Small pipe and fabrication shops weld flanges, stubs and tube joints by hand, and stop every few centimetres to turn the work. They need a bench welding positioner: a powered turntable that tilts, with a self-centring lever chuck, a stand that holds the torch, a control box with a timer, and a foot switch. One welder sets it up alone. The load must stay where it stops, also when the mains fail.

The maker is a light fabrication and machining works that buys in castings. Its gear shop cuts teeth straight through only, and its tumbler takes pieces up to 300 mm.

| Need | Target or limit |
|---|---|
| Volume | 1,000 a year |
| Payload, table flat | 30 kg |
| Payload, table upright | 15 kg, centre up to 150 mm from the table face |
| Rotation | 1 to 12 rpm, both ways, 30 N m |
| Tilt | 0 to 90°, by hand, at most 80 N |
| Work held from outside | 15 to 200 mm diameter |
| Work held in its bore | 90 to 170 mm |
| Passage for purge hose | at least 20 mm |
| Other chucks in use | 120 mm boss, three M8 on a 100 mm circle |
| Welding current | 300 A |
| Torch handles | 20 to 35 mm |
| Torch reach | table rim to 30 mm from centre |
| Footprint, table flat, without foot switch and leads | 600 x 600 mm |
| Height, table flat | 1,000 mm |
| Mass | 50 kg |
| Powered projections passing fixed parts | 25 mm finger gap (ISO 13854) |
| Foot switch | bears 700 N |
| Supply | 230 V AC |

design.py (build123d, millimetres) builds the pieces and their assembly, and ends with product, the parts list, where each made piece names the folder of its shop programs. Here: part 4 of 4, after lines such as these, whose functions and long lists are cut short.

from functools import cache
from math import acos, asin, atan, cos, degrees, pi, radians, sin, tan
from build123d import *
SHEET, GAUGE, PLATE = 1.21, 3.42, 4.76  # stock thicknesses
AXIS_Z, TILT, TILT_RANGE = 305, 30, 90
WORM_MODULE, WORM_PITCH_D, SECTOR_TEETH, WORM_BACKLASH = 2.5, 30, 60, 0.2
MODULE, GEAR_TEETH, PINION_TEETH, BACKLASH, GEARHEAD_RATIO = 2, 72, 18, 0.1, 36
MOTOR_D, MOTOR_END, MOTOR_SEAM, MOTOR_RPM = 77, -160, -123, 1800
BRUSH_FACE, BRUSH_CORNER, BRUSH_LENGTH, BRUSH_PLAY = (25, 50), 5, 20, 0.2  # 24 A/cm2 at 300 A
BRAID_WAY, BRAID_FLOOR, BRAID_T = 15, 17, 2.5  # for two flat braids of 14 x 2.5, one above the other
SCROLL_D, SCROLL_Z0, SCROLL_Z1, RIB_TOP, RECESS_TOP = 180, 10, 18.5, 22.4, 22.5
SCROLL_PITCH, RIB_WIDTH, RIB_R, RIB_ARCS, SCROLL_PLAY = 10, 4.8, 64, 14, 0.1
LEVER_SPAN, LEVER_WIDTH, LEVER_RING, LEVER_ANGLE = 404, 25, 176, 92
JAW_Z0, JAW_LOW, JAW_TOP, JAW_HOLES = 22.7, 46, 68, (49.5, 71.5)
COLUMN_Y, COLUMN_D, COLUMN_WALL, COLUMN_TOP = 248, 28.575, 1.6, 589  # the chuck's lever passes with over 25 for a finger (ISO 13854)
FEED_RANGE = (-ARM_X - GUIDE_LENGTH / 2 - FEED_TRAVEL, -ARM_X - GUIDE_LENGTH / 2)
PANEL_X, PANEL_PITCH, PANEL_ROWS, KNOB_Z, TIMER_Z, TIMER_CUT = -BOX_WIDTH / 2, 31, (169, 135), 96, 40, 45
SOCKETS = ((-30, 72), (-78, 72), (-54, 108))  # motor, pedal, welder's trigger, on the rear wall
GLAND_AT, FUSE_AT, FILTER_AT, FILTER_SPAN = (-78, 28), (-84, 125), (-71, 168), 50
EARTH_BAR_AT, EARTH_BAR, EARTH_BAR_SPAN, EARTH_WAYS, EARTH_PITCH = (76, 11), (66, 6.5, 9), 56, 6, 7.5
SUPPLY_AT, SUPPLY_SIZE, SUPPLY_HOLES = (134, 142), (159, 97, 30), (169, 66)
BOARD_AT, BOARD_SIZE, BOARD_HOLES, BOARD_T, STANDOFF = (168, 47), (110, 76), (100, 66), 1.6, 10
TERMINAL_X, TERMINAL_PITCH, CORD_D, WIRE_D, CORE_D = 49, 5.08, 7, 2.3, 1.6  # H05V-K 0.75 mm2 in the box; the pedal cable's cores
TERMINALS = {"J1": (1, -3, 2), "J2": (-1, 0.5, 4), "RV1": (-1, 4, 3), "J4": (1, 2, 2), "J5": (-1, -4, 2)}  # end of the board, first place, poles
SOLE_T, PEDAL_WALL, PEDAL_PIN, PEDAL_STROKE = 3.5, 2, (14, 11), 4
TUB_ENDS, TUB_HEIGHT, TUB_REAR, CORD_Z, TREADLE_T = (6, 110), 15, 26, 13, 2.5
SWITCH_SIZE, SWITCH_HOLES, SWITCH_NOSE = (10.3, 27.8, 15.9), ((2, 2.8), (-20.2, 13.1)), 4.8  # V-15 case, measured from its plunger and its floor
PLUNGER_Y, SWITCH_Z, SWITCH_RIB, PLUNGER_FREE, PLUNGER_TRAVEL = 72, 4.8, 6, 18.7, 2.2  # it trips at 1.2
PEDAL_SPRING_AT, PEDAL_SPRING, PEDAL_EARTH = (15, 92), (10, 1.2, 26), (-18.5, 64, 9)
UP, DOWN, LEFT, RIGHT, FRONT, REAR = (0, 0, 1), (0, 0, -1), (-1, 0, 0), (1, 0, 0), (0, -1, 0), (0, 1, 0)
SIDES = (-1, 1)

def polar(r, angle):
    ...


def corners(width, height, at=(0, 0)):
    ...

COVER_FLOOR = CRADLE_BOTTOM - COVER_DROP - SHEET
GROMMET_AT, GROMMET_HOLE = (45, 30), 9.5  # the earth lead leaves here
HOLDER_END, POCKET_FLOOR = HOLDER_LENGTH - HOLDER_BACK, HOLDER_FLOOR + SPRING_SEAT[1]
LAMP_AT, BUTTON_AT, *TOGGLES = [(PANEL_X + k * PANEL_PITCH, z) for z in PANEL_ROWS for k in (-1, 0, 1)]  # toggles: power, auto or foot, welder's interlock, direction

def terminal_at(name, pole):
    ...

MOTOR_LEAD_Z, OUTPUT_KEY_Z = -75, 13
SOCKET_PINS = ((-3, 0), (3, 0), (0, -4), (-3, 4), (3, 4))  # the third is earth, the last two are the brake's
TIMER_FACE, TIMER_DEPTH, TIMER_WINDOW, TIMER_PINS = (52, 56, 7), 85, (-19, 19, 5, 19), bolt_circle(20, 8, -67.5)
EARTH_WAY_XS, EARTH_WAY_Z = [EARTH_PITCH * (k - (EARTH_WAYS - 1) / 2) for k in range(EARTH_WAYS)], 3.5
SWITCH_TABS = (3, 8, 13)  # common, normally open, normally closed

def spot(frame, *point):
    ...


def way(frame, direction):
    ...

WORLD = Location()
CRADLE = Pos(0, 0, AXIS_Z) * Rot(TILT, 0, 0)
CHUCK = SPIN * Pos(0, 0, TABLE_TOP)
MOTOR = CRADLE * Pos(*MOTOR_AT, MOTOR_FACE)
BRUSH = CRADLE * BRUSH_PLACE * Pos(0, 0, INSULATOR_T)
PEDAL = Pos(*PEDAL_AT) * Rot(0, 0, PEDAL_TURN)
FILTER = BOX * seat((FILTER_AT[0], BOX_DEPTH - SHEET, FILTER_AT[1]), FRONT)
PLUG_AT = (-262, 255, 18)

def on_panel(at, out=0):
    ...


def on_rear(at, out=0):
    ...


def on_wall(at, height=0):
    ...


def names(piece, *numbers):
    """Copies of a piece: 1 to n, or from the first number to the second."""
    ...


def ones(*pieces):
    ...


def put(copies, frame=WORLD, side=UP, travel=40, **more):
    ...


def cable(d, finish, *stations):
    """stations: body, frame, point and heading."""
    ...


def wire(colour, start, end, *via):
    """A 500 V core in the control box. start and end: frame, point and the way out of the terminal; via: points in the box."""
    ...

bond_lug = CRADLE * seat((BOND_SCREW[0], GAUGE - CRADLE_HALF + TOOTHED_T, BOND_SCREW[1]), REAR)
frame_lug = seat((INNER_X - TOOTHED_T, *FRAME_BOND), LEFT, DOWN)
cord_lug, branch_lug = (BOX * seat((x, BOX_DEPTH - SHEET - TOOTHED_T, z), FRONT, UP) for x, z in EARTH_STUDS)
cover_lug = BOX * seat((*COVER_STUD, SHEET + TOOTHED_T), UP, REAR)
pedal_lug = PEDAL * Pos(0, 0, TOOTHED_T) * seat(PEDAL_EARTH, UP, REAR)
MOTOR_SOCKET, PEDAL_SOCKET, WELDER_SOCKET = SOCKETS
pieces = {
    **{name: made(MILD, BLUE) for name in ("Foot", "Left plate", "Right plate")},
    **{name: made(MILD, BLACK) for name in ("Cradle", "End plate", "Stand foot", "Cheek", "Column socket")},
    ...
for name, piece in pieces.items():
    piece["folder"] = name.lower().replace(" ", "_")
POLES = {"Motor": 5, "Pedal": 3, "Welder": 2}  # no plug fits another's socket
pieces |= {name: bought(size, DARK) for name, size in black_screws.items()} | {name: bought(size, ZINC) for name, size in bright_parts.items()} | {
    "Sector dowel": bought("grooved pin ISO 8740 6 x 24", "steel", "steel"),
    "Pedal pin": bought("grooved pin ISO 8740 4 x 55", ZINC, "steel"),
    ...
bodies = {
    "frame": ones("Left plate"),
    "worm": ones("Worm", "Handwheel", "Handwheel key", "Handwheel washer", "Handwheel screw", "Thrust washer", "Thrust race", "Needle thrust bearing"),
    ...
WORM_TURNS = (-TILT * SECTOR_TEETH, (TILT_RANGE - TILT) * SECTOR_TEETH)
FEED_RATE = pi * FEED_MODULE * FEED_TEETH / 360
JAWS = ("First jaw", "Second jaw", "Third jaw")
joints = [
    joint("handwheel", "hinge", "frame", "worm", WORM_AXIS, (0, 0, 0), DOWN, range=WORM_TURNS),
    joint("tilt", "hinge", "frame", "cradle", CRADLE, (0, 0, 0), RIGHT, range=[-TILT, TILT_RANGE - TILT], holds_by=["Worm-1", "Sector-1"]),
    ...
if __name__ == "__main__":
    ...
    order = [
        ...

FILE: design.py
        {"put": ["@left side"]},
        put(names("Post", 3, 5), side=LEFT), put(names("Box post screw", 3), side=RIGHT),
        put(names("Tie rod", 2), side=RIGHT), put(names("Tie rod screw", 2), side=LEFT),
        put("@cradle", side=RIGHT, travel=60), put("@right side", side=RIGHT, travel=60), put(names("Tie rod screw", 3, 4), side=RIGHT),
        put("End washer-1", side=LEFT), put("End screw-1", side=LEFT), put("End washer-2", side=RIGHT), put("End screw-2", side=RIGHT),
        put("Earth washer-5", side=LEFT), put("Earth lug-5", side=LEFT), put("Frame earth screw-1", side=LEFT),
        put("@worm", side=DOWN, travel=15) | {"path": [[0, 0, -8], [-40, 0, -40]]}, put(names("Block dowel", 2), side=RIGHT), put(names("Block screw", 4), side=RIGHT),
        put("Handwheel key-1", side=DOWN, travel=10), put("Handwheel-1", side=REAR), put("Handwheel washer-1", side=REAR), put("Handwheel screw-1", side=REAR),
        put("@bracket", CRADLE, REAR), put(names("Stand screw", 4), CRADLE, REAR),
        put("Table-1", CRADLE), put(names("Table screw", 4), CRADLE), put("@chuck", CRADLE), put(names("Chuck bolt", 3), CRADLE, UP, 50),
        put("Column-1", CRADLE, UP, 110), put(names("Column screw", 2), CRADLE, REAR), put("Column pin-1", CRADLE, RIGHT), put("@torch holder", CRADLE, UP, 170),
        put("@box", side=LEFT), put("Post washer-1", side=LEFT), put(names("Post screw", 5, 7), side=LEFT), put("Earth bar-1", side=LEFT, travel=120), put(names("Earth bar screw", 2), side=LEFT),
        put("Power supply-1", side=LEFT, travel=120), put("Drive board-1", side=LEFT, travel=120), put(names("Standoff screw", 8), side=LEFT),
        put("Mains filter-1", side=FRONT), put(names("Filter screw", 2), side=REAR), put(names("Filter nut", 2), side=FRONT),
        put(ones("Timer", "Timer display", "Timer cover"), side=FRONT, travel=110), put("Timer clip-1", side=REAR, travel=100),
        put("@box cover", side=LEFT, travel=120), put(["Box screw-1", "Box screw-3"], side=DOWN, travel=15), put(["Box screw-2", "Box screw-4"]), put(names("Box screw", 5, 8), side=LEFT),
        put([f"{name} plug-1" for name in POLES], side=REAR), put("Mains plug-1"), put("@pedal"),
    ]

    POWER, MODE, LOCK, REVERSE = TOGGLES
    blade = lambda at, pole, throw=0: (on_panel(at), (5 * pole, 9 * throw, -SHEET - 24), DOWN)
    panel_pin = lambda at, side: (on_panel(at), (3 * side, 0, -24), DOWN)
    rear_pin = lambda at, side, depth=16: (on_rear(at), (3 * side, 0, -depth), DOWN)
    core = lambda k: (on_rear(GLAND_AT), (*polar(1.8, 120 * k), -10), DOWN)
    pot_pin = lambda k: (on_panel((PANEL_X, KNOB_Z)), (5 * k, -8, -SHEET - 18), DOWN)  # 1 is the clockwise end, which goes to the board's fast terminal
    # The timer's octal base (IEC 60067), key down: 2 and 7 supply; 1 the inputs' common, 3 reset, 4 start; 8 and 6 the make contact
    timer_pin = lambda number: (on_panel((PANEL_X, TIMER_Z)), (*TIMER_PINS[number - 1], -TIMER_DEPTH - 14), DOWN)
    filter_pin = lambda k: (FILTER, (*corners(20, 16)[k], 30), UP)
    supply_pin = lambda k: (on_wall(SUPPLY_AT, STANDOFF), (7 - SUPPLY_SIZE[0] / 2, 9.5 * k, 14), UP)
    board_pin = lambda name, pole: (on_wall(BOARD_AT, STANDOFF), (*terminal_at(name, pole), BOARD_T + 3), (TERMINALS[name][0], 0, 0))
    board_pad = lambda name, pole: (on_wall(BOARD_AT, STANDOFF), (*terminal_at(name, pole), BOARD_T), UP)
    earth_pin = lambda at: (on_rear(at), (*SOCKET_PINS[2], -16), DOWN)
    brake_pin = lambda k: (on_rear(MOTOR_SOCKET), (*SOCKET_PINS[3 + k], -16), DOWN)
    earth_way = lambda k: (on_wall(EARTH_BAR_AT, STANDOFF), (EARTH_WAY_XS[k], 0, EARTH_WAY_Z), FRONT)
    barrel = lambda lug: (lug, (12, 0, 1.8), RIGHT)
    switch_tab = PLUNGER_Y + SWITCH_NOSE - SWITCH_SIZE[1] - 10

    # 230 V AC, 0.6 A: cord, gland, T2.5A fuse in the live core, two-pole power switch, then the lamp and, through the filter, the timer and the supply.
    # Earth: the cord has a stud of its own; a second feeds the earth bar, with one way each for supply, filter, cover, motor and pedal.
    # The seats of posts and tie rods are left bare of paint, and a lead bridges the trunnions.
    # 110 V DC, 1.4 A, minus earthed: from the supply to J1 of the drive board, whose zener gives 12 V, 19 mA for the regulator, the gate driver and the run input.
    # Motor, limited to 0.9 A: the board's half bridge, relay and shunt, J2.1 and J2.2, the direction switch (thrown at rest), the first socket and the shielded five-core cable under the cradle.
    # Brake, 110 V, 55 mA: the relay's motor contact, J2.3 and J2.4 with flyback diodes across them, poles 4 and 5 of the first socket, and two cores of the motor's cable.
    # RV1 takes the potentiometer, 1 to 12.5 rpm. The board makes up for the armature's drop and brakes a falling load, so that the speed holds.
    # Run input J4, 12 V: on "foot" the mode switch lays the pedal (second socket) on it; on "auto" a tap on the pedal starts the timer, whose contact holds it until
    # the time is up or the button resets it. No switch holds the input shut, and the timer wakes up reset: nothing starts when the mains come on.
    # J5, third socket: the relay's free contact starts the welder, if the interlock switch is shut; with it open the table turns without the arc.
    # The relay drops when the run input opens or the power is switched off: it slows the motor through a resistor, and the brake shuts and holds the table.
    # Welding return, 300 A: work, jaws, chuck, table, brush, two flat braids and the terminal bolt, which is insulated from the cradle.
    # There is no encoder, fan or emergency button.
    cables = [
        cable(5, "black rubber", ("frame", on_rear(SOCKETS[0]), (0, 0, 36), UP), ("frame", WORLD, (-215, 232, 142), RIGHT), ("frame", WORLD, (-170, 135, 142), (1, -1.4, -0.3)),
              ("frame", WORLD, (-70, 105, 121), RIGHT), ("frame", WORLD, (-5, 98, 162), (1, -0.3, 1.2)), ("cradle", MOTOR, (MOTOR_D / 2 + 6, 0, MOTOR_LEAD_Z), LEFT)),
        cable(5, "black rubber", ("frame", on_rear(SOCKETS[1]), (0, 0, 36), UP), ("frame", WORLD, (-325, 285, 64), (-0.6, 0.3, -1)), ("frame", WORLD, (-395, 282, 15), (-1, -0.6, -0.2)),
              ("frame", WORLD, (-443, 150, 8), FRONT), ("frame", WORLD, (-412, 15, 12), (0.45, -1, 0)), ("frame", PEDAL, (0, TUB_ENDS[1] + 8, CORD_Z), FRONT),
              ("frame", PEDAL, (0, TUB_ENDS[1] - 8, CORD_Z), FRONT)),
        cable(CORD_D, "black rubber", ("frame", on_rear(GLAND_AT), (0, 0, -10), UP), ("frame", on_rear(GLAND_AT), (0, 0, 28), UP), ("frame", WORLD, (-300, 258, 52), DOWN),
              ("frame", WORLD, (-322, 200, 8), FRONT), ("frame", WORLD, (-326, 170, 8), FRONT), ("frame", WORLD, (-294, 135, 10), RIGHT),
              ("frame", WORLD, (PLUG_AT[0], 180, 14), REAR), ("frame", WORLD, PLUG_AT, REAR)),
        cable(2.5, "green plastic", ("cradle", bond_lug, (12, 0, 1.8), RIGHT), ("cradle", CRADLE, (88, -30, -12), REAR), ("cradle", CRADLE, (60, 22, -10), (-1, 1, 0)),
              ("cradle", CRADLE, (*GROMMET_AT, COVER_FLOOR + 4), DOWN), ("cradle", CRADLE, (*GROMMET_AT, COVER_FLOOR - 8), DOWN), ("frame", WORLD, (70, 62, 175), (1, 0, -0.8)),
              ("frame", WORLD, (135, 73, 158), RIGHT), ("frame", frame_lug, (12, 0, 1.8), LEFT)),
        *[cable(BRAID_T, "copper", *[("cradle", BRUSH, (0, y, BRAID_FLOOR + z + k * BRAID_T), REAR) for y, z in ((BRUSH_FACE[1] / 2, 2), ((BRUSH_FACE[1] / 2 + HOLDER_END) / 2, 6), (HOLDER_END, 4))])
          for k in range(2)],
        *[cable(CORE_D, "black plastic", *[("frame", PEDAL, at, heading) for at, heading in (
            ((0, TUB_ENDS[1] - 8, CORD_Z), FRONT), ((11, PLUNGER_Y, SWITCH_Z + z), FRONT), ((13, switch_tab - 3, SWITCH_Z + z), FRONT),
            ((6.5, switch_tab - 9.5, SWITCH_Z + z), LEFT), ((0, switch_tab, SWITCH_Z + z), REAR))]) for z in SWITCH_TABS[:2]],
        cable(CORE_D, "green plastic", ("frame", PEDAL, (0, TUB_ENDS[1] - 8, CORD_Z), FRONT), ("frame", pedal_lug, (12, 0, 1.8), LEFT)),

        wire("brown", core(0), rear_pin(FUSE_AT, -1, 32), (-90, 200, 75)),
        wire("brown", rear_pin(FUSE_AT, 1, 32), blade(POWER, -1), (-52, 64, 162)),
        wire("blue", core(1), blade(POWER, 1), (-70, 190, 70), (-49, 64, 158)),
        wire("green", core(2), barrel(cord_lug), (-68, 220, 42), (-53, 238, 54)),
        wire("green", earth_way(0), supply_pin(-1), (-22, 50, 42), (-22, 42, 76), (-36, 46, 112), (-52, 56, 146)),
        wire("green", supply_pin(-1), supply_pin(3), (-46, 57, 132)),
        wire("green", earth_way(1), (FILTER, (0, -8, 30), UP), (-20, 80, 40), (-44, 125, 30), (-62, 185, 110), (-66, 196, 150)),
        wire("green", earth_way(2), barrel(cover_lug), (-20, 86, 36), (-50, 125, 22), (-80, 182, 22)),
        wire("green", earth_way(3), earth_pin(MOTOR_SOCKET), (-20, 92, 34), (-42, 128, 27), (-44, 200, 62)),
        wire("green", earth_way(4), earth_pin(PEDAL_SOCKET), (-20, 98, 31), (-44, 130, 24), (-70, 200, 60)),
        wire("green", earth_way(5), barrel(branch_lug), (-20, 104, 28), (-42, 132, 20), (-44, 205, 50), (-41, 234, 58)),
        *[wire(colour, blade(POWER, s, 1), filter_pin(2 + (s > 0)), (-50, 64, 181 + 2 * s)) for colour, s in (("brown", -1), ("blue", 1))],
        *[wire(colour, blade(POWER, s, 1), panel_pin(LAMP_AT, -s), (-52, 43 + 3 * s, 176)) for colour, s in (("brown", -1), ("blue", 1))],
        *[wire(colour, filter_pin(k), supply_pin(k - 3), (-56, 85, 168 - 8 * k)) for colour, k in (("brown", 0), ("blue", 1))],
        *[wire(colour, supply_pin(k - 3), timer_pin(2 if k else 7), (-56, 66, 154 - 9 * k), (-58 - 3 * k, 116, 78)) for colour, k in (("brown", 0), ("blue", 1))],
        *[wire(colour, supply_pin(2 + k), board_pin("J1", k), (-52, 66, 112 - 9 * k), (-42, 150, 84 - 4 * k), (-40, 208, 63 - 5 * k), (-27, 230, 62 - 5 * k)) for colour, k in (("red", 0), ("black", 1))],
        *[wire(colour, blade(REVERSE, s), board_pin("J2", s < 0), (-20 + 3 * s, 43, 112), (-17 + 2 * s, 52, 78), (-15, 88, 51 - 3 * s)) for colour, s in (("red", -1), ("black", 1))],
        *[wire("black", blade(REVERSE, s, 1), blade(REVERSE, -s, -1), (REVERSE[0], 37 + s, REVERSE[1])) for s in SIDES],
        *[wire(colour, blade(REVERSE, s, 1), rear_pin(MOTOR_SOCKET, s), (-48 + 2 * s, 64, 136), (-48 + 2 * s, 170, 88)) for colour, s in (("red", -1), ("black", 1))],
        *[wire(colour, brake_pin(k), board_pin("J2", 2 + k), (-38 + 3 * k, 205, 58 + 5 * k), (-38 + 3 * k, 126, 55 + 5 * k), (-28, 102, 55 + 5 * k)) for colour, k in (("red", 0), ("black", 1))],
        *[wire("yellow", pot_pin(1 - k), board_pad("RV1", k), (-24 + 3 * k, 48, 72), (-24, 95, 32 + 5 * k)) for k in range(3)],
        *[wire("white", blade(MODE, s), rear_pin(PEDAL_SOCKET, s)) for s in SIDES],
        *[wire("white", blade(MODE, s, -1), board_pin("J4", s > 0), (-58 + 2 * s, 198, 50), (-30, 232, 36 - 3 * s)) for s in SIDES],
        *[wire("white", blade(MODE, s, 1), timer_pin(1 if s > 0 else 4), (-84 + 3 * s, 116, 70)) for s in SIDES],
        *[wire("white", timer_pin(6 if s > 0 else 8), board_pin("J4", s > 0), (-56 + 2 * s, 198, 36), (-30, 233, 33 - 3 * s)) for s in SIDES],
        *[wire("grey", panel_pin(BUTTON_AT, s), timer_pin(1 if s > 0 else 3), (-54 + 3 * s, 45, 140), (-50 + 3 * s, 116, 74)) for s in SIDES],
        wire("grey", rear_pin(WELDER_SOCKET, -1), board_pin("J5", 0), (-52, 190, 88), (-46, 126, 72), (-30, 102, 68)),
        wire("grey", rear_pin(WELDER_SOCKET, 1), blade(LOCK, -1)),
        wire("grey", blade(LOCK, -1, -1), board_pin("J5", 1), (-48, 48, 104), (-20, 90, 76)),
    ]

    TILT_LOAD = 62  # N m with the table upright: 15 kg at 250 mm, table, chuck, stand and torch
    product = {
        "name": "Bench welding positioner, 30 kg, with lever chuck and torch stand",
        "yearly": 1000,
        "pieces": pieces,
        "bodies": bodies,
        "joins": [
            # MIG fillet welds; the trunnions' holes are reamed afterwards
            ["Left plate-1", "Foot-1", "weld"], ["Right plate-1", "Foot-2", "weld"],
            *[[copy, "Cradle-1", "weld"] for copy in names("End plate", 2)],
            *[[copy, other, "weld"] for copy in names("Cheek", 2) for other in ones("Stand foot", "Column socket")],
            *[[bush_copy, eye, "press"] for bush_copy, eye in zip(names("Bush", 4), names("Trunnion housing", 2) + names("Worm block", 2))],
            *[[dowel, eye, "press"] for dowel, eye in zip(names("Block dowel", 2), names("Worm block", 2))],
            *[[copy, "Spindle-1", "press"] for copy in names("Bearing inner ring", 2)],
            *[[copy, "Cradle-1", "press"] for copy in names("Clinch nut", 4) + names("Insulator nut", 2)],
            *[[copy, "Box chassis-1", "press"] for copy in names("Standoff", 10)],
            ["Sector dowel-1", "End plate-2", "press"], ["Oiler-1", "Chuck body-1", "press"], ["Feed pinion-1", "Feed shaft-1", "press"], ["Arm-1", "Swivel head-1", "press"],
            ["Pivot-1", "Fixed grip-1", "press"], ["Grip pin-1", "Hinged grip-1", "press"], ["Grip pin-2", "Fixed grip-1", "press"], ["Column pin-1", "Column-1", "press"], ["Pedal pin-1", "Pedal base-1", "press"],
            ["Speed knob-1", "Potentiometer-1", "press"], ["Timer clip-1", "Timer-1", "clamp"], ["Bumper-1", "Treadle-1", "glue"],
        ],
        "joints": joints,
        "stops": [
            *[{"joint": "tilt", "at": at, "between": ["Sector-1", "Stop pin-1"]} for at in (-TILT, TILT_RANGE - TILT)],
            *[{"joint": "pedal", "at": at, "between": ["Treadle-1", "Pedal base-1"]} for at in (0, PEDAL_STROKE)],
            *[{"joint": "arm feed", "at": at, "between": [copy, "Arm holder-1"]} for at, copy in zip(FEED_RANGE, ones("Feed stop screw", "Swivel head"))],
        ],
        "couples": [
            {"follows": "tilt", "drive": "handwheel", "ratio": 1 / SECTOR_TEETH, "between": ["Sector-1", "Worm-1"]},
            {"follows": "pinion", "drive": "rotation", "ratio": -GEAR_TEETH / PINION_TEETH, "between": ["Pinion-1", "Gear-1"]},
            *[{"follows": name.lower(), "drive": "scroll", "ratio": SCROLL_PITCH / 360, "between": [f"{name}-1", "Scroll-1"]} for name in JAWS],
            {"follows": "arm feed", "drive": "feed knob", "ratio": FEED_RATE, "between": ["Rack-1", "Feed pinion-1"]},
        ],
        "followers": [{"joint": "plunger", "between": ["Switch plunger-1", "Bumper-1"], "toward": -1}],
        "springs": [{"copy": "Pedal spring-1", "from": ["frame", spot(PEDAL, *PEDAL_SPRING_AT, SOLE_T)], "to": ["treadle", spot(PEDAL, *PEDAL_SPRING_AT, SOLE_T + PEDAL_SPRING[2])]}],
        # 0.42 N m at the motor, 36 to 1 at 66 % and 4 to 1 at 96 % give 38 N m at the board's limit of 0.9 A; of this 30 is rated for long runs.
        "drives": [{"joint": "rotation", "by": ["Gearmotor-1", "Gearmotor shaft-1"], "rated": 30, "peak": 38, "speed": 6 * MOTOR_RPM / GEARHEAD_RATIO * PINION_TEETH / GEAR_TEETH, "brake": True}],
        "tools": [{"on": "Chuck body-1", "at": spot(CHUCK, 0, 0, JAW_TOP), "payload_kg": 30}],  # with the table flat; 15 kg with it upright
        "cables": cables,
        "order": order,
        "beside": ones("Pedal base", "Mains plug"),
        "show": [
            {"move": {"handwheel": WORM_TURNS[0], "scroll": 1080}, "seconds": 1.5},
            {"move": {"handwheel": 900, "torch height.slide": -170, "feed knob": 200}, "seconds": 1.5},
            {"move": {"pedal": PEDAL_STROKE}, "seconds": 0.3},
            {"move": {"rotation": 360}, "seconds": 3, "steady": True},
            {"move": {"pedal": 0, "handwheel": WORM_TURNS[1]}, "seconds": 1},
        ],
        "carries": [{"on": ones(*JAWS), "newtons": 300}],
        "spec": {
            "size": [613, 475, 960],  # with the pedal beside it
            "grams": 38940, "volts": 230, "watts": 122,
            "loads": [
                {"joint": "rotation", "newton_metres": 30},
                {"joint": "tilt", "newton_metres": TILT_LOAD},
                {"on": "Column-1", "newtons": 150, "way": way(CRADLE, FRONT), "at": spot(CRADLE, 0, COLUMN_Y, COLUMN_TOP)},
                {"on": "Handle plate-1", "newtons": 150, "way": way(CHUCK, DOWN), "at": spot(CHUCK, *polar(LEVER_SPAN / 2 - 10, LEVER_ANGLE + 180), SCROLL_Z0)},
                {"joint": "pedal", "newtons": 700},
            ],
            "work": [{"drive": "handwheel", "by": "hand", "out": "tilt", "travel": TILT_RANGE, "newtons": 1000 * TILT_LOAD}],
            "mates": [["Table-1", "PCD 100"]],
        },
    }
